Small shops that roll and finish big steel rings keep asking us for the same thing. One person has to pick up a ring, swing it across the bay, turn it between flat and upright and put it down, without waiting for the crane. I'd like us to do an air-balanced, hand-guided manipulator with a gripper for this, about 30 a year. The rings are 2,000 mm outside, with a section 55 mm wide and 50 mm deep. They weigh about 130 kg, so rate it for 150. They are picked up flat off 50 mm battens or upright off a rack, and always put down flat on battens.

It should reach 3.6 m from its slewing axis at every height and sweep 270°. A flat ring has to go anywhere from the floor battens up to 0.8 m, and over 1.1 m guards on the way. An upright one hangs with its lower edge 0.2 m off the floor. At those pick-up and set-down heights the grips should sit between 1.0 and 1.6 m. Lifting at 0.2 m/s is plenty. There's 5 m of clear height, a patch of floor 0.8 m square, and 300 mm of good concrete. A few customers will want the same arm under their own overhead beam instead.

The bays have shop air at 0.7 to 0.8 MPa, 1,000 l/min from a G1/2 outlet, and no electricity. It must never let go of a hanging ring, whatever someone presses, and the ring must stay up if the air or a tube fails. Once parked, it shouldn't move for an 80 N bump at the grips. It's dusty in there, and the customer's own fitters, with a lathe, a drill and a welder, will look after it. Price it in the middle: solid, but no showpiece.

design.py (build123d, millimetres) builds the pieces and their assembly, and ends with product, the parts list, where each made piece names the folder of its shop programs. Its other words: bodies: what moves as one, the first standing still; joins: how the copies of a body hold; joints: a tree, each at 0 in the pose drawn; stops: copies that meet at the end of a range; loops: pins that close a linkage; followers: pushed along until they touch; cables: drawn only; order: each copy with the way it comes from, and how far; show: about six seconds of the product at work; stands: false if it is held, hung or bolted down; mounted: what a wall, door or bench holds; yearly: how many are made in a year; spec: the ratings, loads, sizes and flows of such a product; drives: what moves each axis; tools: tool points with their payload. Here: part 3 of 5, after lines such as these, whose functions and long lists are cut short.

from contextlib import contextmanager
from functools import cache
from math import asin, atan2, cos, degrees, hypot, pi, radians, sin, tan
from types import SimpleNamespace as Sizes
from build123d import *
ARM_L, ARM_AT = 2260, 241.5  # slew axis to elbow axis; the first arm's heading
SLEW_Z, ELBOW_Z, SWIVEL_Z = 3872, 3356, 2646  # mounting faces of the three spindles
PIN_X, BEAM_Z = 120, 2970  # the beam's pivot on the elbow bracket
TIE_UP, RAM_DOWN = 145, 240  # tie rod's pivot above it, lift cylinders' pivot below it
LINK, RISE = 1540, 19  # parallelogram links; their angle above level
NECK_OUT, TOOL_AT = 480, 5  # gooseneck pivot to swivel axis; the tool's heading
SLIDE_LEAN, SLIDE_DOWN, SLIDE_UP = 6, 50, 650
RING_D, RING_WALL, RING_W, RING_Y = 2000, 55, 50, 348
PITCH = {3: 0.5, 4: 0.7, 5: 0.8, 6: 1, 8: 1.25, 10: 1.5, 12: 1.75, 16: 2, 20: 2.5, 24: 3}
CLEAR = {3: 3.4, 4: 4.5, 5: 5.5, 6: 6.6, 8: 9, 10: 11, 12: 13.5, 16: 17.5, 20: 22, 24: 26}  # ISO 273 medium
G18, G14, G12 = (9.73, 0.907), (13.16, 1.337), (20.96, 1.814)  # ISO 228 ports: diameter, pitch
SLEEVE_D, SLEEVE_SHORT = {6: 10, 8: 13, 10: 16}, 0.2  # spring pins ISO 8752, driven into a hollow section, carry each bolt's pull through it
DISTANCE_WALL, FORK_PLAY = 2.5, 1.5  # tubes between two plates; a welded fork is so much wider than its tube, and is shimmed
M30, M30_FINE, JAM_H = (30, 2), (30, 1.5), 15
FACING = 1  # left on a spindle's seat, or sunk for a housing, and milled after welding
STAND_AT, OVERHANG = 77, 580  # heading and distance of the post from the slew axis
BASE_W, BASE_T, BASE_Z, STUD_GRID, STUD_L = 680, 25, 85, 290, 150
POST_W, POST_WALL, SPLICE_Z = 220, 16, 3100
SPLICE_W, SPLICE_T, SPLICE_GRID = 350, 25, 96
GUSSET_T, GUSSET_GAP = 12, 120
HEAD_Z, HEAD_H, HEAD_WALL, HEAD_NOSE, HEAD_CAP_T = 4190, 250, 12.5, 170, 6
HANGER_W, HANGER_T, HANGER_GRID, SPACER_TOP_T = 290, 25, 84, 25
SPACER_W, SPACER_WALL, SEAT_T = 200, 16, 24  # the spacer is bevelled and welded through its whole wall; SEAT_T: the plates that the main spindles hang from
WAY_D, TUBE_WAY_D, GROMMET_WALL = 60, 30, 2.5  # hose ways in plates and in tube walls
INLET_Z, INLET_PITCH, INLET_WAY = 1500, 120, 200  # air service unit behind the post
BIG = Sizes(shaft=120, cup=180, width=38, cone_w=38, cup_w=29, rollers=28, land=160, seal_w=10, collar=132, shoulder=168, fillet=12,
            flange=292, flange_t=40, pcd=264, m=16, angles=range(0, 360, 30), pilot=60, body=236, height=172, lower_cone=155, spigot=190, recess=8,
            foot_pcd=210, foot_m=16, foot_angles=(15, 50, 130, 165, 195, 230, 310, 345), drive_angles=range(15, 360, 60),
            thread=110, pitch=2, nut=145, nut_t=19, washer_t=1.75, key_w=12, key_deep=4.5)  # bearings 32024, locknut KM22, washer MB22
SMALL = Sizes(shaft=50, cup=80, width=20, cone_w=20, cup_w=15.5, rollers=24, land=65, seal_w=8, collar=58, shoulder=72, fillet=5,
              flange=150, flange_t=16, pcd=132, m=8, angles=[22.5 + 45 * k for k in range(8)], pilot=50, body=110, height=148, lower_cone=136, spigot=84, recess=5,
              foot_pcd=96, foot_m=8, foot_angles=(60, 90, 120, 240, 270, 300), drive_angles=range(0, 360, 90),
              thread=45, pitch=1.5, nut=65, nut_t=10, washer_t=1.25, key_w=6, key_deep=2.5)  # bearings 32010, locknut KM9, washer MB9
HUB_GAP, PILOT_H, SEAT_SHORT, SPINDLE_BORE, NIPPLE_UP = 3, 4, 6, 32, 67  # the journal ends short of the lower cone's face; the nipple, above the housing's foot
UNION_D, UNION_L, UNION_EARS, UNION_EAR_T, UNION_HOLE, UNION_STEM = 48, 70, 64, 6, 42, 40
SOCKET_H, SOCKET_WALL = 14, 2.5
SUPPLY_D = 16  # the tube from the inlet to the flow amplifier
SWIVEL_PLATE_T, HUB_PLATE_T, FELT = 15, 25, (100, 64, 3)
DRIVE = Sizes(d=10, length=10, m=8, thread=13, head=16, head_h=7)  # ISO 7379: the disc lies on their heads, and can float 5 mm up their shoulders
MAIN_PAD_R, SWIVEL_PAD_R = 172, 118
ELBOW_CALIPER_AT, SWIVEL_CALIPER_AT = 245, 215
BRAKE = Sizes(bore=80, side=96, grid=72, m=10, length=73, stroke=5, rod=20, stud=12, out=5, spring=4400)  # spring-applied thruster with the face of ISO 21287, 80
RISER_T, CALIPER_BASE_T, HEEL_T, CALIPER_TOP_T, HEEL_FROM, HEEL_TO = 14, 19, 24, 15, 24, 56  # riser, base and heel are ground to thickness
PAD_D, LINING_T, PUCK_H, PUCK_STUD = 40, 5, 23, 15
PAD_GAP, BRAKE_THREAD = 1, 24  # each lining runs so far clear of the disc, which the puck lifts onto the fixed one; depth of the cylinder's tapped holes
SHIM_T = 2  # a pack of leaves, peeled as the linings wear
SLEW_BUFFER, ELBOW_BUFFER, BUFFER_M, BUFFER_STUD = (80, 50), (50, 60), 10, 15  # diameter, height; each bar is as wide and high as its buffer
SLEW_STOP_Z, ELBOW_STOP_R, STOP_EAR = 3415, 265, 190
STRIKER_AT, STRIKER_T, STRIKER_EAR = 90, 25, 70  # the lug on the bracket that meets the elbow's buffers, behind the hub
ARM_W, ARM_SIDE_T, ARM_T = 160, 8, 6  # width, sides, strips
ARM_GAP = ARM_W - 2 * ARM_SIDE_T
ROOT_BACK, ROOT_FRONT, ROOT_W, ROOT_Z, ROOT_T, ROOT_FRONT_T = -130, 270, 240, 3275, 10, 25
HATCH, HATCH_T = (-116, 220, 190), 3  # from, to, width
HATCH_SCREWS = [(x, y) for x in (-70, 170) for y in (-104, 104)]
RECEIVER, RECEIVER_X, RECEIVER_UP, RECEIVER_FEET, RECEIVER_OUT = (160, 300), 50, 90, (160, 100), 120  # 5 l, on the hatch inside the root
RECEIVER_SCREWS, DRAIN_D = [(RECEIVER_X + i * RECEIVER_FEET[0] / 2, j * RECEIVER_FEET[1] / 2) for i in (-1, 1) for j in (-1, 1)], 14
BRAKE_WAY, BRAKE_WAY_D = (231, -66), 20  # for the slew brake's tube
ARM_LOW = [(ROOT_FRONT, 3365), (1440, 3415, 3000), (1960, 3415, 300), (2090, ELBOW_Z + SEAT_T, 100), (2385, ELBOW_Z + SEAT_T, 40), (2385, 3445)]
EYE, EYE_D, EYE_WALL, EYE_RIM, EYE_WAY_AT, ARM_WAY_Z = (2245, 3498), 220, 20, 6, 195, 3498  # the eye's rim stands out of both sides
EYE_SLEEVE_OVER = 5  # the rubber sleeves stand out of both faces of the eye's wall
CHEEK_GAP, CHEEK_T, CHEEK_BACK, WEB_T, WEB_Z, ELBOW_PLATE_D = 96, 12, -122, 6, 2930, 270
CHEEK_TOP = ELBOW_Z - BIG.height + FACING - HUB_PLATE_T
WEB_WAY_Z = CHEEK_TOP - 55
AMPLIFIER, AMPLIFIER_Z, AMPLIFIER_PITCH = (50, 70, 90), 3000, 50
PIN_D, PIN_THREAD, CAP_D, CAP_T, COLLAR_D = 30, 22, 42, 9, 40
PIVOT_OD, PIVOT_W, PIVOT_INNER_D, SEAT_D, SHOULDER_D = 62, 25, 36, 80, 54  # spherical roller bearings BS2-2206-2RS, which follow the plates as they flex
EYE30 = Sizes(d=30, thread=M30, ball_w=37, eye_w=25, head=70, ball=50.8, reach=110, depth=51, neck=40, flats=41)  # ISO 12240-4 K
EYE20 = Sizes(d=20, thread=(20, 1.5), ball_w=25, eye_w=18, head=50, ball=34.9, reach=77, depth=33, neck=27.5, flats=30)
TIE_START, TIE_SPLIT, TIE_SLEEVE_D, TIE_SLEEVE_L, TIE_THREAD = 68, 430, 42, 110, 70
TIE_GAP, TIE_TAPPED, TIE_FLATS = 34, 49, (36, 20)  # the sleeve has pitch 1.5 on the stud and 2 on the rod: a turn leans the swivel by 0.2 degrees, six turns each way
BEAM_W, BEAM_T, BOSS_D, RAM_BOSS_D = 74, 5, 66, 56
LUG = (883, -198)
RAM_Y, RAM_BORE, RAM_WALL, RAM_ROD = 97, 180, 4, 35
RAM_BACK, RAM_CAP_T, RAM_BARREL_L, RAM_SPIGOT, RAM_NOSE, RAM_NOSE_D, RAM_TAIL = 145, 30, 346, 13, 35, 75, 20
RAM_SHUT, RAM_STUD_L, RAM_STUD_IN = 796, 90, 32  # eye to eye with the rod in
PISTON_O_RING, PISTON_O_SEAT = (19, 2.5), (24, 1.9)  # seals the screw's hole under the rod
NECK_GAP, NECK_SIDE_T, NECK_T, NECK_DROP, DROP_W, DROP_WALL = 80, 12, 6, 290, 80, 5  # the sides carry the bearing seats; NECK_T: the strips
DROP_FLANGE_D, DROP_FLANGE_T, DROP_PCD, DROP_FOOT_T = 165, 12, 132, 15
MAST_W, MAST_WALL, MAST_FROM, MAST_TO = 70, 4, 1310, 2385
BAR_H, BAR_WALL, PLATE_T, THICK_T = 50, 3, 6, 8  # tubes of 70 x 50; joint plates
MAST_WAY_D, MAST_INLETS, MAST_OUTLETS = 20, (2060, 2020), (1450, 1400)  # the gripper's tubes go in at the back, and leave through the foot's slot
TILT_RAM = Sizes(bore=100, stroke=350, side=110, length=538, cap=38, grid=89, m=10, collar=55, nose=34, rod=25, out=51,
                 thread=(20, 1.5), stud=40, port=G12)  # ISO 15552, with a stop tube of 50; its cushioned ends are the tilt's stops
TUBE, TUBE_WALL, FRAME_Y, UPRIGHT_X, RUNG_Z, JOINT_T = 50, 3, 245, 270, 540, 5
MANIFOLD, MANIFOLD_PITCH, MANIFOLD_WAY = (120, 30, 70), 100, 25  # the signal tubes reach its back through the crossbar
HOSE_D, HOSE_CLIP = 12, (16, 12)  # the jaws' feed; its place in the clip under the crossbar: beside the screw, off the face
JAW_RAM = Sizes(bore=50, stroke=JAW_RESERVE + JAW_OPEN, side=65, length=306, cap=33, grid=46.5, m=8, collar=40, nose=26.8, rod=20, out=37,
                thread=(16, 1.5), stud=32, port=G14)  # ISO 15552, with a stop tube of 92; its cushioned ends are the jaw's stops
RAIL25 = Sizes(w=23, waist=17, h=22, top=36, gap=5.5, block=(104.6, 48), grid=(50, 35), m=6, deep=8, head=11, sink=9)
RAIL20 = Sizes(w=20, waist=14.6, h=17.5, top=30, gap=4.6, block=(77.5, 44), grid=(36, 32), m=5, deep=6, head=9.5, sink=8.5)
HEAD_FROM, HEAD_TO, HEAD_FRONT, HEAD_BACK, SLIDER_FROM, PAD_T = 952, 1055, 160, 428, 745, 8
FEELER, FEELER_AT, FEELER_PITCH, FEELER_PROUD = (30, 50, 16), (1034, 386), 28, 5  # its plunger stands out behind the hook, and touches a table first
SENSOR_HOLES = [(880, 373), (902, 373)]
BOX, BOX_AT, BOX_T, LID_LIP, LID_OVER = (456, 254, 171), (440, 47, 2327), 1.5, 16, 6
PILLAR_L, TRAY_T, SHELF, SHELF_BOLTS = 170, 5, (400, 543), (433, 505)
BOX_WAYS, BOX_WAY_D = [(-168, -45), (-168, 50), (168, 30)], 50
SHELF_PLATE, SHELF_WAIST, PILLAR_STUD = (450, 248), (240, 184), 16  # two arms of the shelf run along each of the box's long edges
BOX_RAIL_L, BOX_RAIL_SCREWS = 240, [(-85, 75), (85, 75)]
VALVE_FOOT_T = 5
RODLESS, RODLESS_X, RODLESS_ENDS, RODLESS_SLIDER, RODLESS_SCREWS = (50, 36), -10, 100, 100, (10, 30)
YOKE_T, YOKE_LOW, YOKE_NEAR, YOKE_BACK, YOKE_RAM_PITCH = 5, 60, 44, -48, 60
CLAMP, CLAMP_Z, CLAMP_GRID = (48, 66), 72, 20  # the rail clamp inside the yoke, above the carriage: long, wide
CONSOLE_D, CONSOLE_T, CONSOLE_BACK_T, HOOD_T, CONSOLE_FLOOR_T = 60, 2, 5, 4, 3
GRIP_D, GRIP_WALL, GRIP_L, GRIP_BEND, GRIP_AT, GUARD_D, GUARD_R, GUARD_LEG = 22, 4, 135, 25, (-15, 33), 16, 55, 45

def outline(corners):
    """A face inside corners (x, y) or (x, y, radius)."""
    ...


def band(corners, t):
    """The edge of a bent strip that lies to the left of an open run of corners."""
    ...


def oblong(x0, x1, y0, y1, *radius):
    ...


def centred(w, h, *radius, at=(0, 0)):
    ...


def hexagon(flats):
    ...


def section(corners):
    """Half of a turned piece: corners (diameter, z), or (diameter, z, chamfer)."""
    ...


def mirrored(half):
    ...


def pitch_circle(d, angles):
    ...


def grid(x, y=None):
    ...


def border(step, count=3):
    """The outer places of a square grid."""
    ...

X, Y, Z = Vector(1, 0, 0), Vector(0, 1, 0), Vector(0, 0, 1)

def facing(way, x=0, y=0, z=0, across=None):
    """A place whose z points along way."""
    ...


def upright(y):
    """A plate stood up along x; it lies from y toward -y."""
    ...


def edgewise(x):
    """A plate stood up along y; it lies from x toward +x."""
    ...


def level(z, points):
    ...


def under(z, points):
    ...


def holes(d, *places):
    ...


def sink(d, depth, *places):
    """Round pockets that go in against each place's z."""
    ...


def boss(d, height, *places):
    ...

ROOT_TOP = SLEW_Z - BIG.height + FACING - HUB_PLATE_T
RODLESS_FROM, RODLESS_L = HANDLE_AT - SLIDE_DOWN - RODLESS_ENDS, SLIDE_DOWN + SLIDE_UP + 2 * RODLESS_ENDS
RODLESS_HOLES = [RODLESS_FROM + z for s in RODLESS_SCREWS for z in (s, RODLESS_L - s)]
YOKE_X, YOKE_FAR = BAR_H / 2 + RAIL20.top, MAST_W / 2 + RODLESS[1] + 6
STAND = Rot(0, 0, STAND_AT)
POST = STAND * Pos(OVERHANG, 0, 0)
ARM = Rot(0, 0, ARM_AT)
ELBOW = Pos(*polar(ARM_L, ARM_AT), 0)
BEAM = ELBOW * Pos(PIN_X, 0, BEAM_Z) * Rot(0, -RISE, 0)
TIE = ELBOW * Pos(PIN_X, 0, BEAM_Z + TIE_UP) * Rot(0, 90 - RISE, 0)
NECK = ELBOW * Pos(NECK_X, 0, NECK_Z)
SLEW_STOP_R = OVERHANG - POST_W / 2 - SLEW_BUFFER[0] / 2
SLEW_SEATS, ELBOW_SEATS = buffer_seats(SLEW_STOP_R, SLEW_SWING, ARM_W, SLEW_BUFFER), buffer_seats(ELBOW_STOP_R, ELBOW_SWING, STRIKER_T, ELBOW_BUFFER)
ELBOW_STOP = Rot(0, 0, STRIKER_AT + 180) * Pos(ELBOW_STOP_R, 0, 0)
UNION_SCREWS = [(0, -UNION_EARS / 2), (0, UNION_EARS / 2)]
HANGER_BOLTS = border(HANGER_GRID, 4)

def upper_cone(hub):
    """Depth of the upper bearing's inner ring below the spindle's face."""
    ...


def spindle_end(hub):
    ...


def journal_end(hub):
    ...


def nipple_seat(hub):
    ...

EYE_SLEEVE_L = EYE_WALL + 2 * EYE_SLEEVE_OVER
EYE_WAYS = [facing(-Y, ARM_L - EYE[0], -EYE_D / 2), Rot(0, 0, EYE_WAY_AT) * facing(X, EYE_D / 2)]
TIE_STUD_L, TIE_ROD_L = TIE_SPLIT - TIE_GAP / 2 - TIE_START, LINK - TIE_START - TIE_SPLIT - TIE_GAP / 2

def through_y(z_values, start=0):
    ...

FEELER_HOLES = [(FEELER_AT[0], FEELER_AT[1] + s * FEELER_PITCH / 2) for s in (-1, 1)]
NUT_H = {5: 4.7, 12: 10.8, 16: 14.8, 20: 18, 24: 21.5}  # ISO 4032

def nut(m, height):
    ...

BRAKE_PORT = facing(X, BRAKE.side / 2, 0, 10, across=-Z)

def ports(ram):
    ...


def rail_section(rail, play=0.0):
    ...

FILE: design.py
def profile_rail(rail, start, end, screws):
    with BuildPart() as bar:
        extrude(rail_section(rail).moved(Pos(start, 0, 0)), end - start, dir=X)
        holes(rail.m + 1, *((x, 0) for x in screws))
        sink(rail.head, rail.sink, *(Pos(x, 0, rail.h) for x in screws))
    return bar.part


def carriage(rail):
    with BuildPart() as block:
        extrude(Plane.XY.offset(rail.gap) * centred(*rail.block, 1.5), rail.top - rail.gap)
        extrude(rail_section(rail, 0.05), rail.block[0], both=True, mode=Mode.SUBTRACT)
        sink(rail.m, rail.deep, *level(rail.top, grid(*rail.grid)))
    return block.part


def make_rail_clamp():
    """With its jaws shut on the rail."""
    with BuildPart() as clamp:
        extrude(Plane.XY.offset(RAIL20.gap) * centred(*CLAMP, 3), RAIL20.top - RAIL20.gap)
        extrude(rail_section(RAIL20), CLAMP[0], both=True, mode=Mode.SUBTRACT)
        sink(5, 9, *level(RAIL20.top, grid(CLAMP_GRID)))
    return clamp.part


RODLESS_PORTS = [facing(-X, -RODLESS[0] / 2, RODLESS[1] / 2, RODLESS_FROM + z, across=way) for z, way in ((20, Z), (RODLESS_L - 20, Z))]


def make_rodless_body():
    with BuildPart() as body:
        extrude(Plane.XY.offset(RODLESS_FROM) * oblong(-RODLESS[0] / 2, RODLESS[0] / 2, 0, RODLESS[1], 3), RODLESS_L)
        extrude(Plane.XY.offset(RODLESS_FROM + RODLESS_ENDS - RODLESS_SLIDER / 2) * outline(mirrored([(0, 6), (12.1, 6, 4), (12.1, 28, 4), (4.1, 28), (4.1, 40), (0, 40)])),
                SLIDE_DOWN + SLIDE_UP + RODLESS_SLIDER, mode=Mode.SUBTRACT)
        holes(CLEAR[5], *through_y(RODLESS_HOLES))
        sink(9.5, 11, *(facing(Y, 0, RODLESS[1], z) for z in RODLESS_HOLES))
        sink(G18[0], 6.5, *RODLESS_PORTS)
    return body.part


def make_rodless_slider():
    top = YOKE_FAR - MAST_W / 2
    with BuildPart() as slider:
        extrude(outline(mirrored([(0, 6.1), (12, 6.1, 4), (12, 27.9, 4), (4, 27.9), (4, RODLESS[1] + 0.5), (20, RODLESS[1] + 0.5), (20, top), (0, top)])), RODLESS_SLIDER / 2, both=True)
        sink(5, 7, *(facing(Y, 0, top, z) for z in (-YOKE_RAM_PITCH / 2, YOKE_RAM_PITCH / 2)))
    return slider.part


def make_tube_clip():
    with BuildPart() as clip:
        extrude(Plane.YZ * outline([(-7, 0), (34, 0), (34, 12, 4), (8, 12, 4), (8, 2), (-7, 2)]), 6, both=True)
        extrude(Plane.YZ * oblong(10, 32, 2, 10, 2), 6, both=True, mode=Mode.SUBTRACT)
        holes(CLEAR[3], (0, 0))
    return clip.part


def make_hose_clip():
    (y, z), half = HOSE_CLIP, HOSE_D / 2 + 2.5
    with BuildPart() as clip:
        extrude(Plane.YZ * outline([(-7, 0), (y + half, 0), (y + half, z + half, 8), (y - half, z + half, 8), (y - half, 2), (-7, 2)]), 6, both=True)
        holes(HOSE_D + 0.2, facing(X, 0, y, z))
        holes(CLEAR[4], (0, 0))
    return clip.part


def make_box_rail():
    with BuildPart() as rail:  # EN 60715, 35 x 7.5
        extrude(Plane.YZ * band([(-17.5, 6.5), (-13.5, 6.5), (-13.5, 0), (13.5, 0), (13.5, 6.5), (17.5, 6.5)], 1), BOX_RAIL_L / 2, both=True)
        holes(CLEAR[6], *((x, 0) for x, _ in BOX_RAIL_SCREWS))
    return rail.part


def elbow_size(tube):
    """Height of a push-in elbow's outlet above the port, and its reach."""
    return tube + 9, tube + 16


@cache
def push_in_elbow(port, tube):
    rise, reach = elbow_size(tube)
    with BuildPart() as fitting:
        boss(port[0], 0.5 * port[0], facing(-Z))
        extrude(hexagon(round(port[0] + 3)), 5)
        boss(tube + 6, rise + tube / 2 + 4, Pos())
        boss(tube + 5, reach, facing(X, z=rise))
        sink(tube - 2, rise + 0.5 * port[0] + tube / 2, facing(-Z, z=-0.5 * port[0]))
        sink(tube + 0.1, reach - tube / 2, facing(X, reach, 0, rise))
        sink(tube - 2.5, reach, facing(X, reach, 0, rise))
    return fitting.part


HOLDER_D, HOLDER_H = 28, 44
HOLDER_PORTS = {"pilot": Pos(22, -5, 36), "gauge": Pos(22, 5, 36)}  # 4 mm sockets above the main one


def make_holding_valve():
    """Screwed into a cylinder's port, in place of an elbow."""
    rise, reach = elbow_size(10)
    with BuildPart() as valve:
        boss(G12[0], 0.5 * G12[0], facing(-Z))
        extrude(hexagon(24), 5)
        boss(HOLDER_D, HOLDER_H - 5, Pos(0, 0, 5))
        boss(15, reach, facing(X, z=rise))
        boss(4 + 2 * SOCKET_WALL, SOCKET_H, *(port * facing(-X) for port in HOLDER_PORTS.values()))
        sink(4.1, 8, *(port * facing(X) for port in HOLDER_PORTS.values()))
        sink(8, rise + 0.5 * G12[0] + 5, facing(-Z, z=-0.5 * G12[0]))
        sink(10.1, reach - 5, facing(X, reach, 0, rise))
        sink(7.5, reach, facing(X, reach, 0, rise))
    return valve.part


def make_drag_regulator():
    with BuildPart() as valve:
        add(push_in_elbow(G18, 6))
        boss(15, 10, Pos(0, 0, 21))
        boss(11, 9, Pos(0, 0, 31))  # knob
    return valve.part


def make_silencer():
    with BuildPart() as body:
        extrude(hexagon(24), 5)
        revolve(section([(0, -10), (G12[0], -10), (G12[0], 5), (18, 9), (0, 9)]))
    return body.part


INLET_SCREWS = [(0, -INLET_PITCH / 2), (0, INLET_PITCH / 2)]


def make_service_unit():
    """Shut-off valve, filter regulator and check valve on one wall plate; x points up."""
    with BuildPart() as unit:
        extrude(centred(60, INLET_PITCH + 24, 5), 4)
        extrude(centred(56, 96, 6), 72)
        boss(50, 130, facing(-X, -28, 0, 42))  # bowl
        boss(38, 55, facing(X, 28, -22, 42))  # knob
        boss(40, 22, Pos(0, 0, 72))  # gauge
        sink(G12[0], 14, facing(-Y, 0, -48, 42))  # inlet, G1/2
        holes(CLEAR[8], *INLET_SCREWS)
    return unit.part


def make_receiver():
    """On two saddles, with the drain cock below and both ports on top."""
    (d, length), (pitch, wide) = RECEIVER, RECEIVER_FEET
    with BuildPart() as tank:
        with Locations((RECEIVER_X, 0, RECEIVER_UP)):
            Cylinder(d / 2, length, rotation=(0, 90, 0))
        fillet(tank.edges().filter_by(GeomType.CIRCLE), d / 4)
        for s in (-1, 1):
            extrude(centred(20, wide + 20, at=(RECEIVER_X + s * pitch / 2, 0)), RECEIVER_UP / 2)
        boss(DRAIN_D, RECEIVER_UP / 2, Pos(RECEIVER_X, 0, -15))
        boss(SUPPLY_D + 10, d / 2 + 5, *level(RECEIVER_UP, [(0, 0), (RECEIVER_OUT, 0)]))
        sink(6, 12, *under(0, RECEIVER_SCREWS))
    return tank.part


AMPLIFIER_SCREWS = [facing(-X, 0, y) for y in (-AMPLIFIER_PITCH / 2, AMPLIFIER_PITCH / 2)]


def make_amplifier():
    deep, wide, high = AMPLIFIER
    with BuildPart() as valve:
        extrude(oblong(0, deep, -wide / 2, wide / 2, 5), high / 2, both=True)
        boss(wide - 14, 14, facing(X, deep))  # diaphragm cover
        sink(6, 12, *AMPLIFIER_SCREWS)
    return valve.part


def footed_valve(foot, height, dial=0):
    with BuildPart() as valve:
        extrude(centred(*foot, 4), VALVE_FOOT_T)
        extrude(centred(foot[0], foot[1] - 28, 4), height)
        if dial:
            boss(dial, 45, Pos(0, 0, height))
        holes(CLEAR[5], *((0, s * (foot[1] / 2 - 7)) for s in (-1, 1)))
    return valve.part


def make_manifold():
    wide, deep, high = MANIFOLD
    with BuildPart() as block:
        extrude(centred(wide, high, 3), deep)
        holes(CLEAR[4], (-MANIFOLD_PITCH / 2, 0), (MANIFOLD_PITCH / 2, 0))
    return block.part


def make_ring_sensor():
    """As the ring presses it: the roller is 8 mm in, of 14."""
    (x0, y), (x1, _) = SENSOR_HOLES
    roller = ((RING_D / 2 - RING_WALL) ** 2 - (TUBE / 2 + PLATE_T + 12) ** 2) ** 0.5 - 6
    with BuildPart() as valve:
        extrude(oblong(x0 - 8, x1 + 12, y - 15, y + 15, 2), 16)
        extrude(Plane.XY.offset(5) * outline([(x1 + 12, y + 7), (roller, y - 3), (roller, y + 3), (x1 + 12, y + 13)]), 6)  # lever
        boss(12, 8, Pos(roller, y, 4))
        holes(CLEAR[4], *SENSOR_HOLES)
    return valve.part


def make_landing_feeler():
    (wide, long, t), (x, y) = FEELER, FEELER_AT
    with BuildPart() as valve:
        extrude(centred(wide, long, 2, at=FEELER_AT), t)
        boss(8, HEAD_BACK + FEELER_PROUD - y, facing(Y, x, y, t / 2))  # plunger
        sink(4, t - 3, *under(0, FEELER_HOLES))
    return valve.part


def make_star_knob():
    with BuildPart() as knob:
        boss(40, 12, Pos(0, 0, 13))
        with PolarLocations(23, 7):
            Cylinder(6, 60, mode=Mode.SUBTRACT)
        boss(18, 13, Pos())
        sink(8, 16, facing(-Z))
    return knob.part


@cache
def grommet(hole, wall, lip=2):
    bore, rim = hole - 2 * GROMMET_WALL, hole + 4
    with BuildPart() as body:
        revolve(section([(bore, -2.5), (hole + 2 * lip, -2.5, 1), (hole + 2 * lip, 0), (hole, 0), (hole, wall), (rim, wall), (rim, wall + 2.5, 1), (bore, wall + 2.5)]))
    return body.part


def make_grip():
    bore = 0.965 * GRIP_D
    with BuildPart() as grip:
        revolve(section([(bore, 20), (GRIP_D + 16, 20), (GRIP_D + 16, 25), (GRIP_D + 8, 28), (GRIP_D + 12, 80), (GRIP_D + 10, GRIP_L + 4, 3), (0, GRIP_L + 4), (0, GRIP_L), (bore, GRIP_L)]))
    return grip.part


def panel_valve(head, height, lever=0):
    with BuildPart() as valve:
        revolve(section([(0, -40), (20, -40), (20, -10), (22, -10), (22, 0), (28, 0), (28, height / 2), (head, height / 2), (head, height, 2), (0, height)]))
        if lever:
            extrude(Plane.XY.offset(height) * centred(6, head - 5, 2), lever)
    return valve.part


def make_work_ring():
    with BuildPart() as work:
        revolve(section([(RING_D - 2 * RING_WALL, 0, 2), (RING_D, 0, 2), (RING_D, RING_W, 2), (RING_D - 2 * RING_WALL, RING_W, 2)]))
    return work.part


# ================================================================ parts list
S355, S235, QT, ALLOY = "structural steel S355", "mild steel S235", "alloy steel 42CrMo4", "aluminium 6061-T6"
YELLOW, RED, BLACK, BLUE, GREY, LIGHT, ZINC = "#e2b80e paint", "#8f1d14 paint", "black paint", "#1b3f8c paint", "#77797c paint", "#b9bbb8 paint", "zinc steel"
PIECES = {}


def made(material, finish, *names, **words):
    for name in names:
        PIECES[name] = {"folder": name.lower().replace(" ", "_"), "material": material, "finish": finish, **words}


def bought(name, sold_as, material, finish, grams, *threads, **words):
    PIECES[name] = {"bought": sold_as, "material": material, "finish": finish, "grams": grams, **({"threads": sum(threads, [])} if threads else {}), **words}


def tapped(size, depth, *places, male=False):
    """Threads that run against each place's z."""
    d, pitch = size if isinstance(size, tuple) else (size, PITCH[size])
    return [{"male": male, "d": d, "pitch": pitch, "from": tuple(p.position), "to": tuple((p * Pos(0, 0, -depth)).position)} for p in places]


def threaded(size, length, *places):
    return tapped(size, length, *places, male=True)


def tie_threads(length, top):
    return threaded(M30, TIE_THREAD, facing(-Z)) + threaded(top, TIE_THREAD, Pos(0, 0, length))


made(S355, GREY, "Upper post", "Cantilever", "Cantilever cap", "Cantilever back", "Head gusset", "Hanger plate", "Slew stop")
made(S355, BLUE, "Base plate", "Column", "Foot gusset", "Column flange", "Spacer flange", "Spacer tube", "Spacer foot")
made(S355, GREY, "Post flange", folder="column_flange")
made(QT, ZINC, "Main spindle", "Swivel spindle", "Elbow pin", "Neck pin", "Ram pin", "Tilt pin", "Lever shaft", "Rocker pin")
made("steel C45", ZINC, "Main seal ring", "Swivel seal ring")
made(S355, ZINC, "Main housing", "Swivel housing", "Main disc", "Swivel disc", "Caliper base", "Caliper heel", "Caliper anvil", "Brake puck",
     "Root collar", "Nose collar", "Tie root bush", "Tie nose bush", "Lever collar", "Pin cap", "Shaft cap", "Caliper riser", "Rod collar")
made(S355, YELLOW, "Root top", "Root cheek", "Root back", "Root front", "Root rib", "Root floor", "Root hatch", "Arm side", "Arm top strip", "Arm low strip", "Arm eye", "Arm pad", "Elbow stop",
     "Elbow plate", "Elbow striker", "Elbow cheek", "Elbow web", "Bearing seat", "Ram boss", "Beam side", "Beam top strip", "Beam low strip", "Beam root boss", "Beam nose boss",
     "Neck side", "Neck inner strip", "Neck outer strip", "Drop flange", "Drop tube", "Drop foot")
made("steel C45", ZINC, "Tie stud", threads=tie_threads(TIE_STUD_L, M30_FINE))
made("steel C45", BLACK, "Tie rod", threads=tie_threads(TIE_ROD_L, M30))
made("steel C45", ZINC, "Tie sleeve", threads=tapped(M30_FINE, TIE_TAPPED, facing(-Z)) + tapped(M30, TIE_TAPPED, Pos(0, 0, TIE_SLEEVE_L)))
made("steel C45", ZINC, "Ram stud", threads=threaded(M30, RAM_STUD_L, facing(-Z)))
made(ALLOY, "anodised aluminium", "Ram rear cap", threads=tapped(M30, RAM_STUD_IN + 3, facing(-Z, z=-RAM_TAIL)))
made(ALLOY, "anodised aluminium", "Ram front cap", "Ram barrel", "Ram piston")
made("steel C45", "chrome", "Ram rod")
made("rubber NBR", "black rubber", "Ram bumper")
made("TPU", "#c8872b plastic", "Jaw pad")
made(S355, BLACK, "Mast", "Outrigger", "Handle post", "Slide tube", "Frame upright", "Frame rung", "Spoke", "Spoke stop")
made(S355, RED, "Crown plate", "Crown cheek", "Foot front plate", "Foot back plate", "Distance tube", "Fork cheek", "Cradle horn", "Cradle plate", "Cradle rib", "Cradle lug", "Tilt lever",
     "Crossbar", "Crossbar cap", "Crossbar cover", "Saddle", "Corner plate", "Splice plate", "Brace plate", "Jaw slider", "Jaw cheek", "Jaw face plate", "Jaw bar", "Jaw rod plate",
     "Jaw pad plate", "Anvil cheek", "Anvil pad plate", "Tee plate", "Knee plate", "Outrider plate", "Shelf cheek", "Box shelf", "End stop")
made(S355, RED, "Jaw foot", "Fixed trough", "Moving trough")
made("steel DC01", LIGHT, "Control box", "Box lid")
made(S355, BLACK, "Console back", "Console hood", "Grip tube")
made(S235, BLACK, "Handle yoke", "Console floor", "Console guard")
made("aluminium 5052-H32", "anodised aluminium", "Console face")

for size, hub, bearing, washer, grams in (("Main", BIG, "32024, 120 x 180 x 38", 22, (1000, 2300, 965, 90, 110)), ("Swivel", SMALL, "32010, 50 x 80 x 20", 9, (130, 250, 120, 15, 20))):
    bought(f"{size} bearing cup", f"taper roller bearing {bearing}", "bearing steel 100Cr6", "ground steel", grams[0])
    bought(f"{size} bearing cone", f"taper roller bearing {bearing}", "bearing steel 100Cr6", "ground steel", grams[1])
    bought(f"{size} locknut", f"slotted locknut KM{washer}, M{hub.thread} x {hub.pitch}", "steel", "blackened steel", grams[2], tapped((hub.thread, hub.pitch), hub.nut_t, facing(-Z)))
    bought(f"{size} tab washer", f"tab washer MB{washer}", "steel", "steel", grams[3])
    bought(f"{size} seal", f"rotary shaft seal {hub.land} x {hub.cup} x {hub.seal_w}, type A, nbr", "rubber NBR", "black rubber", grams[4])
    PIECES[f"{size} spindle"]["threads"] = threaded((hub.thread, hub.pitch), spindle_end(hub) - journal_end(hub), facing(-Z, z=-spindle_end(hub)))
for size, eye, name, grams in (("Large", EYE30, "rod end ISO 12240-4 K 30, tapped M30 x 2, 88 kN", (850, 280)), ("Small", EYE20, "rod end ISO 12240-4 K 20, tapped M20 x 1.5, 42 kN", (290, 90))):
    bought(f"{size} rod end", name, "steel", ZINC, grams[0], tapped(eye.thread, eye.depth, facing(-Z, z=-eye.reach)))
    bought(f"{size} rod end ball", name, "bearing steel", "chrome", grams[1])
for size, ram, option, grams in (("Tilt", TILT_RAM, "stop tube 50, one of the pair with a magnet-operated 3/2 position valve", (5600, 2700)),
                                 ("Jaw", JAW_RAM, "stop tube 92, with a magnet-operated 3/2 position valve", (1435, 865))):
    name = f"double-acting cushioned air cylinder ISO 15552, bore {ram.bore}, stroke {ram.stroke}, {option}, 10 bar"
    bought(f"{size} cylinder", name, "aluminium", "anodised aluminium", grams[0], tapped(ram.m, 17, *level(0, grid(ram.grid))), tapped(ram.port, 11, *ports(ram)))
    bought(f"{size} piston rod", name, "steel C45", "chrome", grams[1], threaded(ram.thread, ram.stud, Pos(0, 0, ram.out + ram.stud)))
bought("Tilt sensor", PIECES["Tilt cylinder"]["bought"], "PA6", "black plastic", 30)
bought("Sensor cover", PIECES["Jaw cylinder"]["bought"], "PA6", "black plastic", 20)
bought("Jaw sensor", PIECES["Jaw cylinder"]["bought"], "PA6", "black plastic", 14)
for size, rail, name, grams in (("Jaw", RAIL25, "profile rail and carriage 25, long and low, 220 long, 32.7 kN", (700, 690)), ("Handle", RAIL20, "profile rail and carriage 20, standard, 840 long, 17.8 kN", (1855, 300))):
    bought(f"{size} rail", name, "bearing steel", "ground steel", grams[0])
    bought(f"{size} carriage", name, "bearing steel", "ground steel", grams[1], tapped(rail.m, rail.deep, *level(rail.top, grid(*rail.grid))))
for size, port, tube, grams in (("G1/8", G18, 6, 12), ("G1/4", G14, 6, 20), ("G1/2", G12, 10, 55)):
    bought(f"Elbow {size.replace('/', '_')}", f"nickel-plated swivel elbow {size} for {tube} mm air tube, 16 bar", "brass", "nickel", grams, threaded(port, port[0] / 2, Pos()))
for name, m, length, stud_l, grams in (("Box pillar", 6, PILLAR_L, PILLAR_STUD, 115), ("Console pillar", 5, CONSOLE_D, CONSOLE_BACK_T, 25)):
    bought(name, f"hexagon standoff M{m} x {length}, male and female", "steel", ZINC, grams, threaded(m, stud_l, Pos()), tapped(m, 2.5 * m, Pos(0, 0, length)))
for name, sold_as, finish, grams in (("Hand valve", "three-position selector air valve, spring-centred, 22 mm", "black plastic", 45),
                                     ("Park selector", "two-position selector 3/2 air valve, detented, 22 mm", "black plastic", 45),
                                     ("Release button", "flush push button 3/2 air valve, spring return, 22 mm", "black plastic", 40),
                                     ("Stop button", "latching mushroom 3/2 air valve, 22 mm", "red plastic", 70),
                                     ("Gauge", "panel pressure gauge 40 mm, 0 to 10 bar", "white plastic", 60)):
    bought(name, sold_as, "PA6", finish, grams, threaded((22, 1.5), 10, Pos()))
BRAKE_NAME = f"spring-applied, air-released brake cylinder, two pistons of {BRAKE.bore}, stroke {BRAKE.stroke}, {BRAKE.spring} N, released at 5 bar"
RODLESS_NAME = "rodless air cylinder 25 x 700, 295 N at 6 bar"
bought("Brake cylinder", BRAKE_NAME, "aluminium", "aluminium", 1700, tapped(BRAKE.m, BRAKE_THREAD, *level(BRAKE.length, grid(BRAKE.grid)), *under(0, grid(BRAKE.grid))), tapped(G18, 6.5, BRAKE_PORT))
bought("Brake rod", BRAKE_NAME, "stainless steel", "stainless steel", 500, tapped(BRAKE.stud, 18, Pos(0, 0, BRAKE.length + BRAKE.out)))
for name, passages in (("Union", "four passages"), ("Slew union", "one passage")):
    sold_as = f"flanged rotary air union, {passages}, floating stem with push-in sockets, 10 bar"
    bought(f"{name} body", sold_as, "aluminium", "anodised aluminium", 230)
    bought(f"{name} stem", sold_as, "stainless steel", "stainless steel", 480)
bought("Rodless cylinder", RODLESS_NAME, "aluminium", "anodised aluminium", 2100, tapped(G18, 6.5, *RODLESS_PORTS))
bought("Rodless slider", RODLESS_NAME, "aluminium", "anodised aluminium", 220, tapped(5, 7, *(facing(Y, 0, YOKE_FAR - MAST_W / 2, s * YOKE_RAM_PITCH / 2) for s in (-1, 1))))
bought("Rail clamp", "spring-applied, air-released clamping element for profile rail 20, holds 600 N, opens at 5.5 bar, shuttle valve at its port", "steel", "nickel", 450,
       tapped(5, 9, *level(RAIL20.top, grid(CLAMP_GRID))))
bought("Pivot outer ring", "sealed spherical roller bearing BS2-2206-2RS, 30 x 62 x 25", "bearing steel 100Cr6", "blackened steel", 280)
bought("Pivot inner ring", "sealed spherical roller bearing BS2-2206-2RS, 30 x 62 x 25", "bearing steel 100Cr6", "ground steel", 60)
bought("Jam nut M30", "thin nut M30 x 2, ISO 8675", "steel", ZINC, 110, tapped(M30, JAM_H, facing(-Z)))
bought("Jam nut M30 fine", "thin nut M30 x 1.5, DIN 439", "steel", ZINC, 110, tapped(M30_FINE, JAM_H, facing(-Z)))
bought("Panel nut", "slotted round panel nut M22x1.5, 28 wide, 3.5 thick, brass", "brass", "nickel", 6, tapped((22, 1.5), 3.5, facing(-Z)))
bought("Grease nipple", "cone grease nipple M6", "steel", ZINC, 3, threaded(6, 5.5, Pos()))
bought("Brake lining", f"friction lining {PAD_D - 1} x {LINING_T}, resin bonded", "phenolic laminate", "#4a3b30 plastic", 12)
bought("Caliper shim", f"laminated shim {SHIM_T} mm, in leaves of 0.1, cut to outline", "stainless steel", "stainless steel", 46)
bought("Drive screw", f"shoulder screw {DRIVE.d} x {DRIVE.length}, M{DRIVE.m}, ISO 7379, 12.9", "alloy steel 12.9", "blackened steel", 20, threaded(DRIVE.m, DRIVE.thread, Pos()))
for name, grams in (("Crown shim", 48), ("Foot shim", 295), ("Shelf shim", 47), ("Anvil shim", 33)):
    bought(name, f"laminated shim {FORK_PLAY} mm, in leaves of 0.1, cut to the {name.split()[0].lower()}'s outline", "stainless steel", "stainless steel", grams)
for name, (d, height), grams in (("Stop buffer", ELBOW_BUFFER, 170), ("Slew buffer", SLEW_BUFFER, 390)):
    bought(name, f"polyurethane stop buffer {d} x {height} on a steel plate with stud M{BUFFER_M} x {BUFFER_STUD}", "TPU", "black rubber", grams, threaded(BUFFER_M, BUFFER_STUD, Pos()))
bought("Felt ring", "oiled felt ring 100 x 64 x 3", "felt", "#d8d2c0 plastic", 5)
bought("Blanking plug", "rubber blanking plug for a 120 hole", "rubber EPDM", "black rubber", 45)
SLEEVES = {f"Sleeve M{m}": (m, width) for m, width in ((6, TUBE), (8, TUBE), (10, MAST_W))}
for name, (m, width) in SLEEVES.items():
    bought(name, f"slotted spring pin ISO 8752, {SLEEVE_D[m]} x {width}", "spring steel", ZINC, round((SLEEVE_D[m] ** 2 - CLEAR[m] ** 2) * width / 162))
bought("Piston seal", "piston U-seal 180 x 160 x 11.5, nbr", "rubber NBR", "black rubber", 50)
bought("Wear band", "guide tape 15.8 x 1.45, cut to length", "PTFE", "#c9b27c plastic", 28, flexible=True)
bought("Rod seal", "metal-cased rod wiper 35 x 45 x 7, nbr", "rubber NBR", "black rubber", 4)
bought("Rod bush", "wrapped composite bush 35 x 39 x 30", "bronze", "bronze", 52)
bought("Tilt bush", "flanged composite bush 30 x 34 x 16, flange 42", "bronze", "bronze", 32)
bought("Rocker bush", "flanged composite bush 20 x 23 x 11.5, flange 30", "bronze", "bronze", 12)
bought("Silencer", "sintered bronze air silencer G1/2", "bronze", "bronze", 35, threaded(G12, 10, Pos()))
bought("Service unit", "air service unit G1/2: shut-off valve, filter regulator, check valve, 10 bar", "aluminium", "grey plastic", 1300)
bought("Receiver", "steel air receiver 5 l, 11 bar, two G1/2 ports, drain cock", "steel", "black paint", 3600, tapped(6, 12, *under(0, RECEIVER_SCREWS)))
bought("Flow amplifier", "pilot-operated relieving air regulator G1/2 with exhaust throttle, on a base with through ports and a two-pressure valve, 10 bar", "aluminium", "black paint", 750, tapped(6, 12, *AMPLIFIER_SCREWS))
bought("Pressure regulator", "precision air regulator G1/4, 0.5 to 8 bar", "aluminium", "aluminium", 420)
bought("Holding valve", "pilot-opened blocking valve with hose-break cut-off and gauge port, G1/2 for 10 mm air tube, 10 bar", "brass", "nickel", 190, threaded(G12, G12[0] / 2, Pos()))
bought("Drag regulator", "screw-in relieving air regulator G1/8 for 6 mm air tube, 1 to 8 bar", "brass", "nickel", 40, threaded(G18, G18[0] / 2, Pos()))
bought("Selector valve", "air-piloted 5/2 selector valve G1/4, bistable", "aluminium", "aluminium", 260)
bought("Cut-off valve", "air-piloted 3/2 valve G1/8, normally open, spring return, switches at 1.5 bar", "aluminium", "aluminium", 160)
bought("Pressure trip", "adjustable 3/2 pressure sequence valve G1/8, 2 to 8 bar, vents its outlet under 6.5 bar, resets when its inlet is vented", "aluminium", "aluminium", 220)
bought("Tilt regulator", "relieving air regulator G1/4 with reverse-flow check valve and locked knob, set to 2.5 bar", "aluminium", "aluminium", 380)
bought("Release block", "pneumatic two-hand control block with enabling port, shuttle valve and adjustable pressure window valve, 4 mm push-in", "aluminium", "aluminium", 320)
bought("Valve bank", "bank of four air-piloted valves G1/4 with throttles: one 5/3 closed centre, one 5/3 pressure centre, one 5/2 bistable, one 3/2 normally closed", "aluminium", "aluminium", 1400)
bought("Manifold", "air distribution block with push-in ports and piloted check valves", "aluminium", "anodised aluminium", 520)
bought("Ring sensor", "roller lever 3/2 air valve, M5, 14 mm travel", "aluminium", "aluminium", 50)
bought("Landing feeler", "plunger 3/2 air valve, normally open, M5, switches at 2 mm of 8", "aluminium", "aluminium", 55, tapped(4, FEELER[2] - 3, *under(0, FEELER_HOLES)))
bought("Star knob", "star knob 40, M8 threaded bush, DIN 6336", "PA6", "black plastic", 22, tapped(8, 16, facing(-Z)))
bought("Tube clip", "screw-on clip for three 6 mm tubes", "PA6", "nickel", 3)
bought("Hose clip", f"screw-on clip for a {HOSE_D} mm hose", "PA6", "black plastic", 4)
bought("Box rail", "top-hat rail 35 x 7.5, 240 long", "steel", ZINC, 80)
bought("Trough spacer", "spacer sleeve 5.3 x 10 x 8", "steel", ZINC, 3)
GROMMETS = {"Box grommet": (BOX_WAY_D, BOX_T), "Post grommet": (TUBE_WAY_D, POST_WALL), "Root grommet": (BRAKE_WAY_D, HUB_PLATE_T), "Web grommet": (TUBE_WAY_D, WEB_T),
            "Handle grommet": (TUBE_WAY_D, BAR_WALL), "Mast grommet": (MAST_WAY_D, MAST_WALL, 1)}
for name, (hole, wall, *_) in GROMMETS.items():
    bought(name, f"edge grommet, hole {hole}, wall {wall}", "rubber EPDM", "black rubber", round(hole * (wall + 12) / 100))
bought("Eye sleeve", f"rubber edge sleeve, hole {TUBE_WAY_D}, {EYE_SLEEVE_L} long", "rubber EPDM", "black rubber", 8)
bought("Grip", "rubber hand grip for 22 mm tube", "rubber NBR", "black rubber", 55)
bought("Work ring", "rolled steel ring 2000 x 1890 x 50, the work piece", "steel", "#55534e paint", 131000, prop=True)
PIECES["Cap O-ring"] = {"bought": "ORING 175x3", "material": "rubber NBR"}
PIECES["Piston O-ring"] = {"bought": "ORING {}x{}".format(*PISTON_O_RING), "material": "rubber NBR"}

# Screws and bolts are class 10.9; those in tapped holes, and plain nuts, go on with medium thread locker.
STANDARDS = {"Socket screw": "ISO4762", "Button screw": "ISO7380", "Countersunk screw": "ISO10642", "Bolt": "ISO4017", "Stud": "ROD",
             "Nut": "ISO4032", "Thin nut": "ISO4035", "Lock nut": "ISO7040", "Washer": "ISO7089"}


# ================================================================ fitting, in the order of assembly
PLACES, BODIES, JOINS, ORDER = {}, {}, [], []
open_steps = [ORDER]


def turned(frame, way):
    return tuple(round(v, 6) for v in (frame * Pos(way)).position - frame.position)


def at(frame, x=0, y=0, z=0):
    return tuple((frame * Pos(x, y, z)).position)


class Link:
    """Puts pieces on one body, at places that are given in one frame."""

    def __init__(self, body, frame):
        self.body, self.frame = body, frame

    def moved(self, place):
        return Link(self.body, self.frame * place)

    def add(self, name, *places):
        known = PLACES.setdefault(name, [])
        copies = [f"{name}-{len(known) + k + 1}" for k in range(len(places))]
        known += [self.frame * place for place in places]
        BODIES.setdefault(self.body, []).extend(copies)
        return copies

    def step(self, copies, way, travel, **words):
        open_steps[-1].append({"put": copies, **({"from": turned(self.frame, way), "travel": travel} if open_steps[-1] else {}), **words})

    def put(self, name, *places, way=None, travel=400, words=None, singly=False, **joins):
        """Each copy comes from way, from its own entry in a list of ways, or along its own z. joins: weld=[copies], press=[copies] ..."""
        copies, steps = self.add(name, *places), {}
        for k, (copy, place) in enumerate(zip(copies, places)):
            steps.setdefault(turned(place, Z) if way is None else tuple(way[k] if isinstance(way, list) else way), []).append(copy)
        for direction, together in steps.items():
            for lot in [[copy] for copy in together] if singly else [together]:
                self.step(lot, Vector(direction), travel, **(words or {}))
        JOINS.extend([copy, other, kind] for kind, others in joins.items() for copy in copies for other in others)
        return copies

    def fix(self, kind, m, length, *places, **words):
        """Standard screws and nuts; a nut's length is its fine pitch, or None."""
        size = f"M{m}x{length}" if length else f"M{m}"
        PIECES[f"{kind} {size}"] = {"bought": f"{STANDARDS[kind]} {size}", "finish": ZINC}
        return self.put(f"{kind} {size}", *places, **{"travel": 60 if kind.endswith(("ut", "Washer")) else length + 15, **words})

    def bolt(self, m, length, grip, *places, nut="Lock nut", singly=False):
        """Bolts with their heads at places, and a nut on each."""
        self.fix("Bolt", m, length, *places, singly=singly)
        self.fix(nut, m, None, *(p * facing(-Z, z=-grip) for p in places), travel=length - grip + 5, singly=singly)

    @contextmanager
    def group(self, name, way, travel=600):
        """What is put inside is built aside, and then brought from way."""
        steps = []
        open_steps.append(steps)
        yield
        open_steps.pop()
        open_steps[-1].append({"group": name, "steps": steps})
        self.step([f"@{name}"], way, travel)


def join(kind, firsts, seconds):
    JOINS.extend([a, b, kind] for a, b in zip(firsts, seconds))


def cheeks(gap, t):
    return upright(-gap / 2), upright(gap / 2 + t)


def wide_cheeks(gap, t):
    """Of a welded fork: the far one leaves room for a shim."""
    return upright(-gap / 2), upright(gap / 2 + FORK_PLAY + t)


def flanks(gap, t):
    return edgewise(-gap / 2 - t), edgewise(gap / 2)


def both_y(y):
    return facing(-Y, y=-y), facing(Y, y=y)


def both_x(x, y, z):
    return facing(-X, -x, y, z), facing(X, x, y, z)


def from_front(y, points):
    return [facing(-Y, x, y, z) for x, z in points]


APART_Y = [-Y, Y]
LYING = Rot(0, 90, 0)  # a tube laid along x
FLIPPED = Rot(180, 0, 0)
MOUTHS = {}  # where tubes meet their fittings


def fit_elbow(link, key, name, place):
    rise, reach = elbow_size(10 if name in ("Elbow G1_2", "Holding valve") else 6)
    link.put(name, place, travel=20)
    MOUTHS[key] = link.moved(place * Pos(reach, 0, rise))
    if name == "Holding valve":
        MOUTHS.update({f"{key} {use}": link.moved(place * port) for use, port in HOLDER_PORTS.items()})


def fit_sleeves(link, m, ways, tube):
    link.put(f"Sleeve M{m}", *ways, travel=80, press=tube)


DISCS = {}


def fit_hub(name, size, hub, fixed, turning):
    """A hub under its seat, with its brake disc; both frames lie in the spindle's face."""
    upper, lower = Pos(0, 0, -upper_cone(hub) - hub.width), facing(-Z, z=hub.width - hub.lower_cone)
    with fixed.group(f"{name} hub", -Z, 100):
        body = turning.put(f"{size} housing", Pos())
        cups, cones = turning.add(f"{size} bearing cup", upper, lower), fixed.add(f"{size} bearing cone", upper, lower)
        fixed.step([cups[0], cones[0]], Z, 100)
        turning.put(f"{size} seal", Pos(0, 0, HUB_GAP - upper_cone(hub)), travel=50, press=body)
        fixed.put(f"{size} seal ring", Pos(), travel=50)
        shaft = fixed.put(f"{size} spindle", Pos(), travel=200, press=cones[:1])
        fixed.step([cups[1], cones[1]], -Z, 100)
        join("press", cups + cones[1:], body * 2 + shaft)
        fixed.put(f"{size} tab washer", facing(-Z, z=-hub.lower_cone), travel=50)
        fixed.put(f"{size} locknut", facing(-Z, z=-hub.lower_cone - hub.washer_t), travel=50)
    fixed.fix("Socket screw", hub.m, {16: 60, 8: 30}[hub.m], *under(-hub.flange_t, pitch_circle(hub.pcd, hub.angles)), travel=200)
    floating = Link(f"{name} disc", fixed.frame * Pos(0, 0, -hub.flange_t - DRIVE.length))
    plate = floating.put(f"{size} disc", Pos(), way=-Z, travel=200)
    screws = fixed.put("Drive screw", *under(-hub.flange_t, pitch_circle(hub.pcd, hub.drive_angles)), travel=200)
    DISCS[name] = Sizes(on=fixed.body, frame=floating.frame, plate=plate[0], screw=screws[0])
    turning.put("Grease nipple", nipple_seat(hub), travel=20)


def fit_turning_plate(hub, link, t, union=None, fixed=None, **words):
    """Screws up into the housing, and the rotary union, whose tubes are plugged in before its stem goes up the bore; the frames lie in the spindle's face."""
    z = FACING - hub.height - t
    link.fix("Socket screw", hub.foot_m, {16: 50, 8: 25}[hub.foot_m], *under(z, pitch_circle(hub.foot_pcd, hub.foot_angles)), **words)
    if union:
        link.step(link.add(f"{union} body", Pos(0, 0, z)) + fixed.add(f"{union} stem", Pos(0, 0, z)), -Z, 500)
        link.fix("Socket screw", 5, 16, *under(z - UNION_EAR_T, UNION_SCREWS))


BRAKES = {}

def fit_caliper(name, hub, turning, radius, angle, t, inlet="Elbow G1_8", **words):
    """As it stands with air on, released."""
    link = turning.moved(Rot(0, 0, angle) * Pos(radius, 0, FACING - hub.height))
    piston = Link(f"{name} brake", link.frame)
    base = RISER_T + BRAKE.length
    anvil, puck = base + CALIPER_BASE_T + HEEL_T + SHIM_T, base + BRAKE.out
    with link.group(f"{name} caliper", X, 200):
        unit = link.add("Brake cylinder", Pos(0, 0, RISER_T)) + piston.add("Brake rod", Pos(0, 0, RISER_T))
        link.step(unit, Z, 100)
        link.put("Caliper base", Pos(0, 0, base), travel=50)
        link.fix("Countersunk screw", BRAKE.m, 35, *level(base + CALIPER_BASE_T, grid(BRAKE.grid)[:2]))
        carrier = piston.put("Brake puck", Pos(0, 0, puck), travel=50)
        moving = piston.put("Brake lining", Pos(0, 0, puck + PUCK_H), travel=20, glue=carrier)
        link.put("Caliper heel", Pos(0, 0, base + CALIPER_BASE_T), travel=50)
        link.put("Caliper shim", Pos(0, 0, anvil - SHIM_T), travel=50)
        with link.group(f"{name} anvil", Z, 50):
            top = link.put("Caliper anvil", Pos(0, 0, anvil))
            fixed = link.put("Brake lining", facing(-Z, z=anvil), travel=20, glue=top)
        link.fix("Socket screw", BRAKE.m, 80, *level(anvil + CALIPER_TOP_T, grid(BRAKE.grid)[2:]))
        fit_elbow(link, f"{name} brake", inlet, Pos(0, 0, RISER_T) * BRAKE_PORT * Rot(0, 0, -90))
    link.put("Caliper riser", Pos(), way=X, travel=200)
    link.fix("Socket screw", BRAKE.m, t + RISER_T + 16, *under(-t, grid(BRAKE.grid)), **words)
    BRAKES[name] = Sizes(link=link, unit=unit, moving=moving[0], fixed=fixed[0])


def fit_caps(link, name, m, t, places):
    link.put(name, *places, travel=30)
    link.fix("Countersunk screw", m, {10: 25, 8: 20}[m], *(p * Pos(0, 0, t) for p in places))


def fit_pivot(outer, inner, seats, face, collar, hub_w, pin_name):
    """Two bearings in the outer link's seats, and a pin that clamps the inner link between them; both frames lie on the pivot."""
    inner.put(collar, *both_y(hub_w / 2), travel=100)
    for seat, place, way in zip(seats, both_y(face), APART_Y):
        rings = outer.add("Pivot outer ring", place) + Link(inner.body, outer.frame).add("Pivot inner ring", place)
        outer.step(rings, way, 50)
        join("press", rings, [seat])
    inner.put(pin_name, facing(-Y), travel=200)
    fit_caps(inner, "Pin cap", 10, CAP_T, both_y(face + PIVOT_W))


def fit_tie_pivot(link, face, bush, pin_name):
    link.put(bush, *both_y(face), travel=100)
    link.put(pin_name, facing(-Y), travel=200)
    fit_caps(link, "Pin cap", 10, CAP_T, both_y(face + PIVOT_W))


def fit_rod_end(link, size, ball_body, place, travel=70):
    link.step(link.add(f"{size} rod end", place) + Link(ball_body, link.frame).add(f"{size} rod end ball", place), Vector(turned(place, Z)), travel)


# ---------------------------------------------------------------- stand
post, hanger = Link("stand", POST), Link("stand", STAND)
ANCHORS = post.fix("Stud", 24, STUD_L, *level(STUD_L, border(STUD_GRID)))  # each goes on 210 mm into the concrete, bonded; only what stands above the floor is drawn
post.fix("Nut", 24, None, *level(BASE_Z - NUT_H[24], border(STUD_GRID)), travel=100)
with post.group("column", Z, 200):
    base = post.put("Base plate", Pos(0, 0, BASE_Z))
    column = post.put("Column", Pos(0, 0, BASE_Z + BASE_T), weld=base)
    for side in range(0, 360, 90):
        post.moved(Rot(0, 0, side) * Pos(POST_W / 2, 0, BASE_Z + BASE_T)).put("Foot gusset", *cheeks(GUSSET_GAP, GUSSET_T), way=X, weld=base + column)
    post.put("Column flange", Pos(0, 0, SPLICE_Z - SPLICE_T), weld=column)
post.fix("Nut", 24, None, *level(BASE_Z + BASE_T, border(STUD_GRID)))
with post.group("cantilever", Z, 200):
    flange = post.put("Post flange", Pos(0, 0, SPLICE_Z))
    upper_post = post.put("Upper post", Pos(0, 0, SPLICE_Z + SPLICE_T), weld=flange)
    head = hanger.put("Cantilever", facing(X, -HEAD_NOSE, 0, HEAD_Z + HEAD_H / 2), way=Z, weld=upper_post)
    post.moved(Rot(0, 0, 180) * Pos(POST_W / 2, 0, HEAD_Z)).put("Head gusset", *cheeks(GUSSET_GAP, GUSSET_T), way=-Z, travel=200, weld=upper_post + head)
    slew_stop = hanger.moved(Pos(SLEW_STOP_R, 0, SLEW_STOP_Z))
    slew_stop.put("Slew stop", Pos(), way=-X, travel=50, weld=upper_post)
    hanger.put("Cantilever cap", facing(-X, -HEAD_NOSE, 0, HEAD_Z + HEAD_H / 2), weld=head)
    tail = hanger.moved(facing(X, OVERHANG + POST_W / 2, 0, HEAD_Z + HEAD_H / 2))
    back = tail.put("Cantilever back", Pos(), weld=head)
    hanger.put("Hanger plate", Pos(0, 0, HEAD_Z - HANGER_T), way=-Z, weld=head)
post.bolt(20, 80, 2 * SPLICE_T, *level(SPLICE_Z + SPLICE_T, border(SPLICE_GRID, 4)), nut="Nut", singly=True)
tail.put("Blanking plug", Pos(0, 0, HEAD_CAP_T), travel=30, press=back)
SLEW_BUFFERS = slew_stop.put("Slew buffer", *SLEW_SEATS, travel=20)
with hanger.group("spacer", -Z, 200):
    foot = hanger.put("Spacer foot", Pos(0, 0, SLEW_Z))
    spacer = hanger.put("Spacer tube", Pos(0, 0, SLEW_Z + SEAT_T), weld=foot)
    hanger.put("Spacer flange", Pos(0, 0, HEAD_Z - HANGER_T - SPACER_TOP_T), weld=spacer)
hanger.fix("Bolt", 16, 45, *under(HEAD_Z - HANGER_T - SPACER_TOP_T, HANGER_BOLTS), singly=True)
inlet = post.moved(facing(X, POST_W / 2, 0, INLET_Z, across=Z))
inlet.put("Post grommet", Pos(INLET_WAY, 0, -POST_WALL), travel=50)
inlet.put("Service unit", Pos(), travel=150)
inlet.fix("Socket screw", 8, 16, *level(4, INLET_SCREWS))

# ---------------------------------------------------------------- slew and first arm
arm = Link("first arm", ARM)
slew, slew_seat = (link.moved(Pos(0, 0, SLEW_Z)) for link in (arm, hanger))
elbow_seat = arm.moved(Pos(ARM_L, 0, ELBOW_Z))
elbow_stop = elbow_seat.moved(Pos(0, 0, -ELBOW_BUFFER[0] / 2) * ELBOW_STOP)
fit_hub("slew", "Main", BIG, slew_seat, slew)
with arm.group("first arm", -Z, 300):
    near = arm.put("Arm side", cheeks(ARM_GAP, ARM_SIDE_T)[0])
    inside = upright(ARM_GAP / 2)
    walls = arm.put("Arm low strip", inside, way=Y, weld=near) + arm.put("Arm top strip", inside, way=Y, weld=near)
    far = arm.put("Arm side", cheeks(ARM_GAP, ARM_SIDE_T)[1], way=Y, weld=walls)
    eye_tube = arm.put("Arm eye", Pos(EYE[0], 0, EYE[1]) * upright(ARM_W / 2 + EYE_RIM), way=Y, weld=near + far)
    pad = elbow_seat.put("Arm pad", Pos(), way=-Z, weld=near + far + walls[:1])  # the sides are bevelled and welded through, and the seam runs on across the strip
    elbow_stop.put("Elbow stop", Pos(), way=-Z, travel=80, weld=pad)
    ends = arm.put("Root front", edgewise(ROOT_FRONT - ROOT_FRONT_T), way=-X, weld=near + far + walls)  # all round the box
    root = arm.put("Root cheek", *cheeks(ROOT_W - 2 * ROOT_T, ROOT_T), way=APART_Y, weld=ends)
    arm.put("Root rib", Pos(ROOT_FRONT - ROOT_FRONT_T, 0, ARM_LOW[0][1] - 10), way=-X, weld=ends + root)
    ends += arm.put("Root back", edgewise(ROOT_BACK), way=-X, weld=root)
    arm.put("Root top", Pos(0, 0, ROOT_TOP), weld=root + ends)
    arm.put("Root floor", Pos(0, 0, ROOT_Z - ROOT_T), way=-Z, weld=root)
ARM_SIDES = near + far
arm.put("Root grommet", Pos(*BRAKE_WAY, ROOT_TOP), travel=60)
arm.moved(Pos(EYE[0], 0, EYE[1]) * upright(0)).put("Eye sleeve", *(way * facing(-Z, z=EYE_SLEEVE_OVER) for way in EYE_WAYS), travel=40, press=eye_tube)
fit_turning_plate(BIG, slew, HUB_PLATE_T, "Slew union", slew_seat, travel=500, singly=True)
fit_caliper("slew", BIG, slew, MAIN_PAD_R, 0, HUB_PLATE_T, travel=500)
hatch = arm.moved(Pos(0, 0, ROOT_Z - ROOT_T))
with hatch.group("hatch", -Z, 250):
    hatch.put("Root hatch", Pos(0, 0, -HATCH_T))
    hatch.put("Receiver", Pos(), travel=50)
    hatch.fix("Button screw", 6, 12, *under(-HATCH_T, RECEIVER_SCREWS))
hatch.fix("Button screw", 6, 12, *under(-HATCH_T, HATCH_SCREWS))

# ---------------------------------------------------------------- elbow
bracket = Link("bracket", ELBOW)
elbow = bracket.moved(Pos(0, 0, ELBOW_Z))
fit_hub("elbow", "Main", BIG, elbow_seat, elbow)
ELBOW_BUFFERS = elbow_stop.put("Stop buffer", *ELBOW_SEATS, travel=20)
beam_root, tie_root, ram_root = (bracket.moved(Pos(PIN_X, 0, BEAM_Z + z)) for z in (0, TIE_UP, -RAM_DOWN))
RAM_BOSS = facing(Y, y=EYE30.ball_w / 2 - RAM_Y)
with bracket.group("bracket", -Z, 300):
    plate = bracket.put("Elbow plate", Pos(0, 0, CHEEK_TOP))
    striker = bracket.put("Elbow striker", Rot(0, 0, STRIKER_AT) * Pos(0, 0, CHEEK_TOP + HUB_PLATE_T) * upright(STRIKER_T / 2), way=Z, weld=plate)
    sides = bracket.put("Elbow cheek", *cheeks(CHEEK_GAP, CHEEK_T), way=-Z, weld=plate)
    bracket.put("Elbow web", edgewise(CHEEK_BACK), way=-X, weld=sides)
    root_seats = [link.put("Bearing seat", *both_y(CHEEK_GAP / 2 + CHEEK_T), travel=100) for link in (beam_root, tie_root)]
    join("weld", sum(root_seats, []), sides * 2)
    ram_root.put("Ram boss", RAM_BOSS, weld=sides)
    elbow.put("Felt ring", Pos(0, 0, FACING - BIG.height - BIG.recess), travel=20, glue=plate)  # keeps the grease out of the tubes' way
fit_turning_plate(BIG, elbow, HUB_PLATE_T, singly=True)
fit_caliper("elbow", BIG, elbow, MAIN_PAD_R, ELBOW_CALIPER_AT, HUB_PLATE_T, "Drag regulator")
bracket.put("Web grommet", facing(X, CHEEK_BACK, 0, WEB_WAY_Z), way=-X, travel=50)
amplifier = bracket.moved(Pos(CHEEK_BACK + WEB_T, 0, AMPLIFIER_Z))
amplifier.put("Flow amplifier", Pos(), way=X)
amplifier.fix("Socket screw", 6, 16, *(p * Pos(0, 0, WEB_T) for p in AMPLIFIER_SCREWS))

# ---------------------------------------------------------------- beam, gooseneck, tie rod
beam, neck, tie = Link("beam", BEAM), Link("gooseneck", NECK), Link("tie rod", TIE)
beam_nose, beam_lug = beam.moved(Pos(LINK, 0, 0)), beam.moved(Pos(LUG[0], 0, LUG[1]))
with beam.group("beam", X, 300):
    near = beam.put("Beam side", cheeks(BEAM_W - 2 * BEAM_T, BEAM_T)[0])
    inside = upright(BEAM_W / 2 - BEAM_T)
    walls = beam.put("Beam low strip", inside, way=Y, weld=near) + beam.put("Beam top strip", inside, way=Y, weld=near)
    sides = near + beam.put("Beam side", cheeks(BEAM_W - 2 * BEAM_T, BEAM_T)[1], way=Y, weld=walls)
    beam.put("Beam root boss", facing(Y, y=1 - CHEEK_GAP / 2), weld=sides)
    beam_nose.put("Beam nose boss", facing(Y, y=1 - NECK_GAP / 2), weld=sides)
    beam_lug.put("Ram boss", RAM_BOSS, weld=sides)
fit_pivot(beam_root, beam, root_seats[0], CHEEK_GAP / 2 + CHEEK_T, "Root collar", CHEEK_GAP - 2, "Elbow pin")
with tie.group("tie rod", Z, 150):
    adjuster = tie.moved(Pos(0, 0, TIE_SPLIT))
    tie.put("Tie stud", Pos(0, 0, TIE_START))
    adjuster.put("Jam nut M30 fine", Pos(0, 0, -TIE_SLEEVE_L / 2 - JAM_H), travel=70)
    adjuster.put("Tie sleeve", Pos(0, 0, -TIE_SLEEVE_L / 2), travel=70)
    with tie.group("long tie", Z, 70):
        adjuster.put("Tie rod", Pos(0, 0, TIE_GAP / 2))
        adjuster.put("Jam nut M30", Pos(0, 0, TIE_SLEEVE_L / 2), way=-Z, travel=70)
    for end, body in ((FLIPPED, "bracket"), (Pos(0, 0, LINK), "gooseneck")):
        tie.moved(end).put("Jam nut M30", Pos(0, 0, -EYE30.reach - JAM_H), travel=70)
        fit_rod_end(tie, "Large", body, end)
fit_tie_pivot(tie_root, CHEEK_GAP / 2 + CHEEK_T, "Tie root bush", "Elbow pin")
neck_top = neck.moved(Pos(0, 0, TIE_UP))
with neck.group("gooseneck", X, 300):
    near = neck.put("Neck side", cheeks(NECK_GAP, NECK_SIDE_T)[0])
    walls = neck.put("Neck inner strip", upright(NECK_GAP / 2), way=Y, weld=near) + neck.put("Neck outer strip", upright(NECK_GAP / 2), way=Y, weld=near)
    sides = near + neck.put("Neck side", cheeks(NECK_GAP, NECK_SIDE_T)[1], way=Y, weld=walls)
    nose_seats = [link.put("Bearing seat", *both_y(NECK_GAP / 2 + NECK_SIDE_T), travel=100) for link in (neck, neck_top)]
    join("weld", sum(nose_seats, []), sides * 2)
    neck.put("Drop flange", Pos(NECK_OUT, 0, -NECK_DROP - DROP_FLANGE_T), way=-Z, weld=sides + walls)  # the sides are bevelled, and their seams lie flush beside the nuts
fit_pivot(neck, beam_nose, nose_seats[0], NECK_GAP / 2 + NECK_SIDE_T, "Nose collar", NECK_GAP - 2, "Neck pin")
fit_tie_pivot(neck_top, NECK_GAP / 2 + NECK_SIDE_T, "Tie nose bush", "Neck pin")

# ---------------------------------------------------------------- lift cylinders
SIDES = ("near", "far")
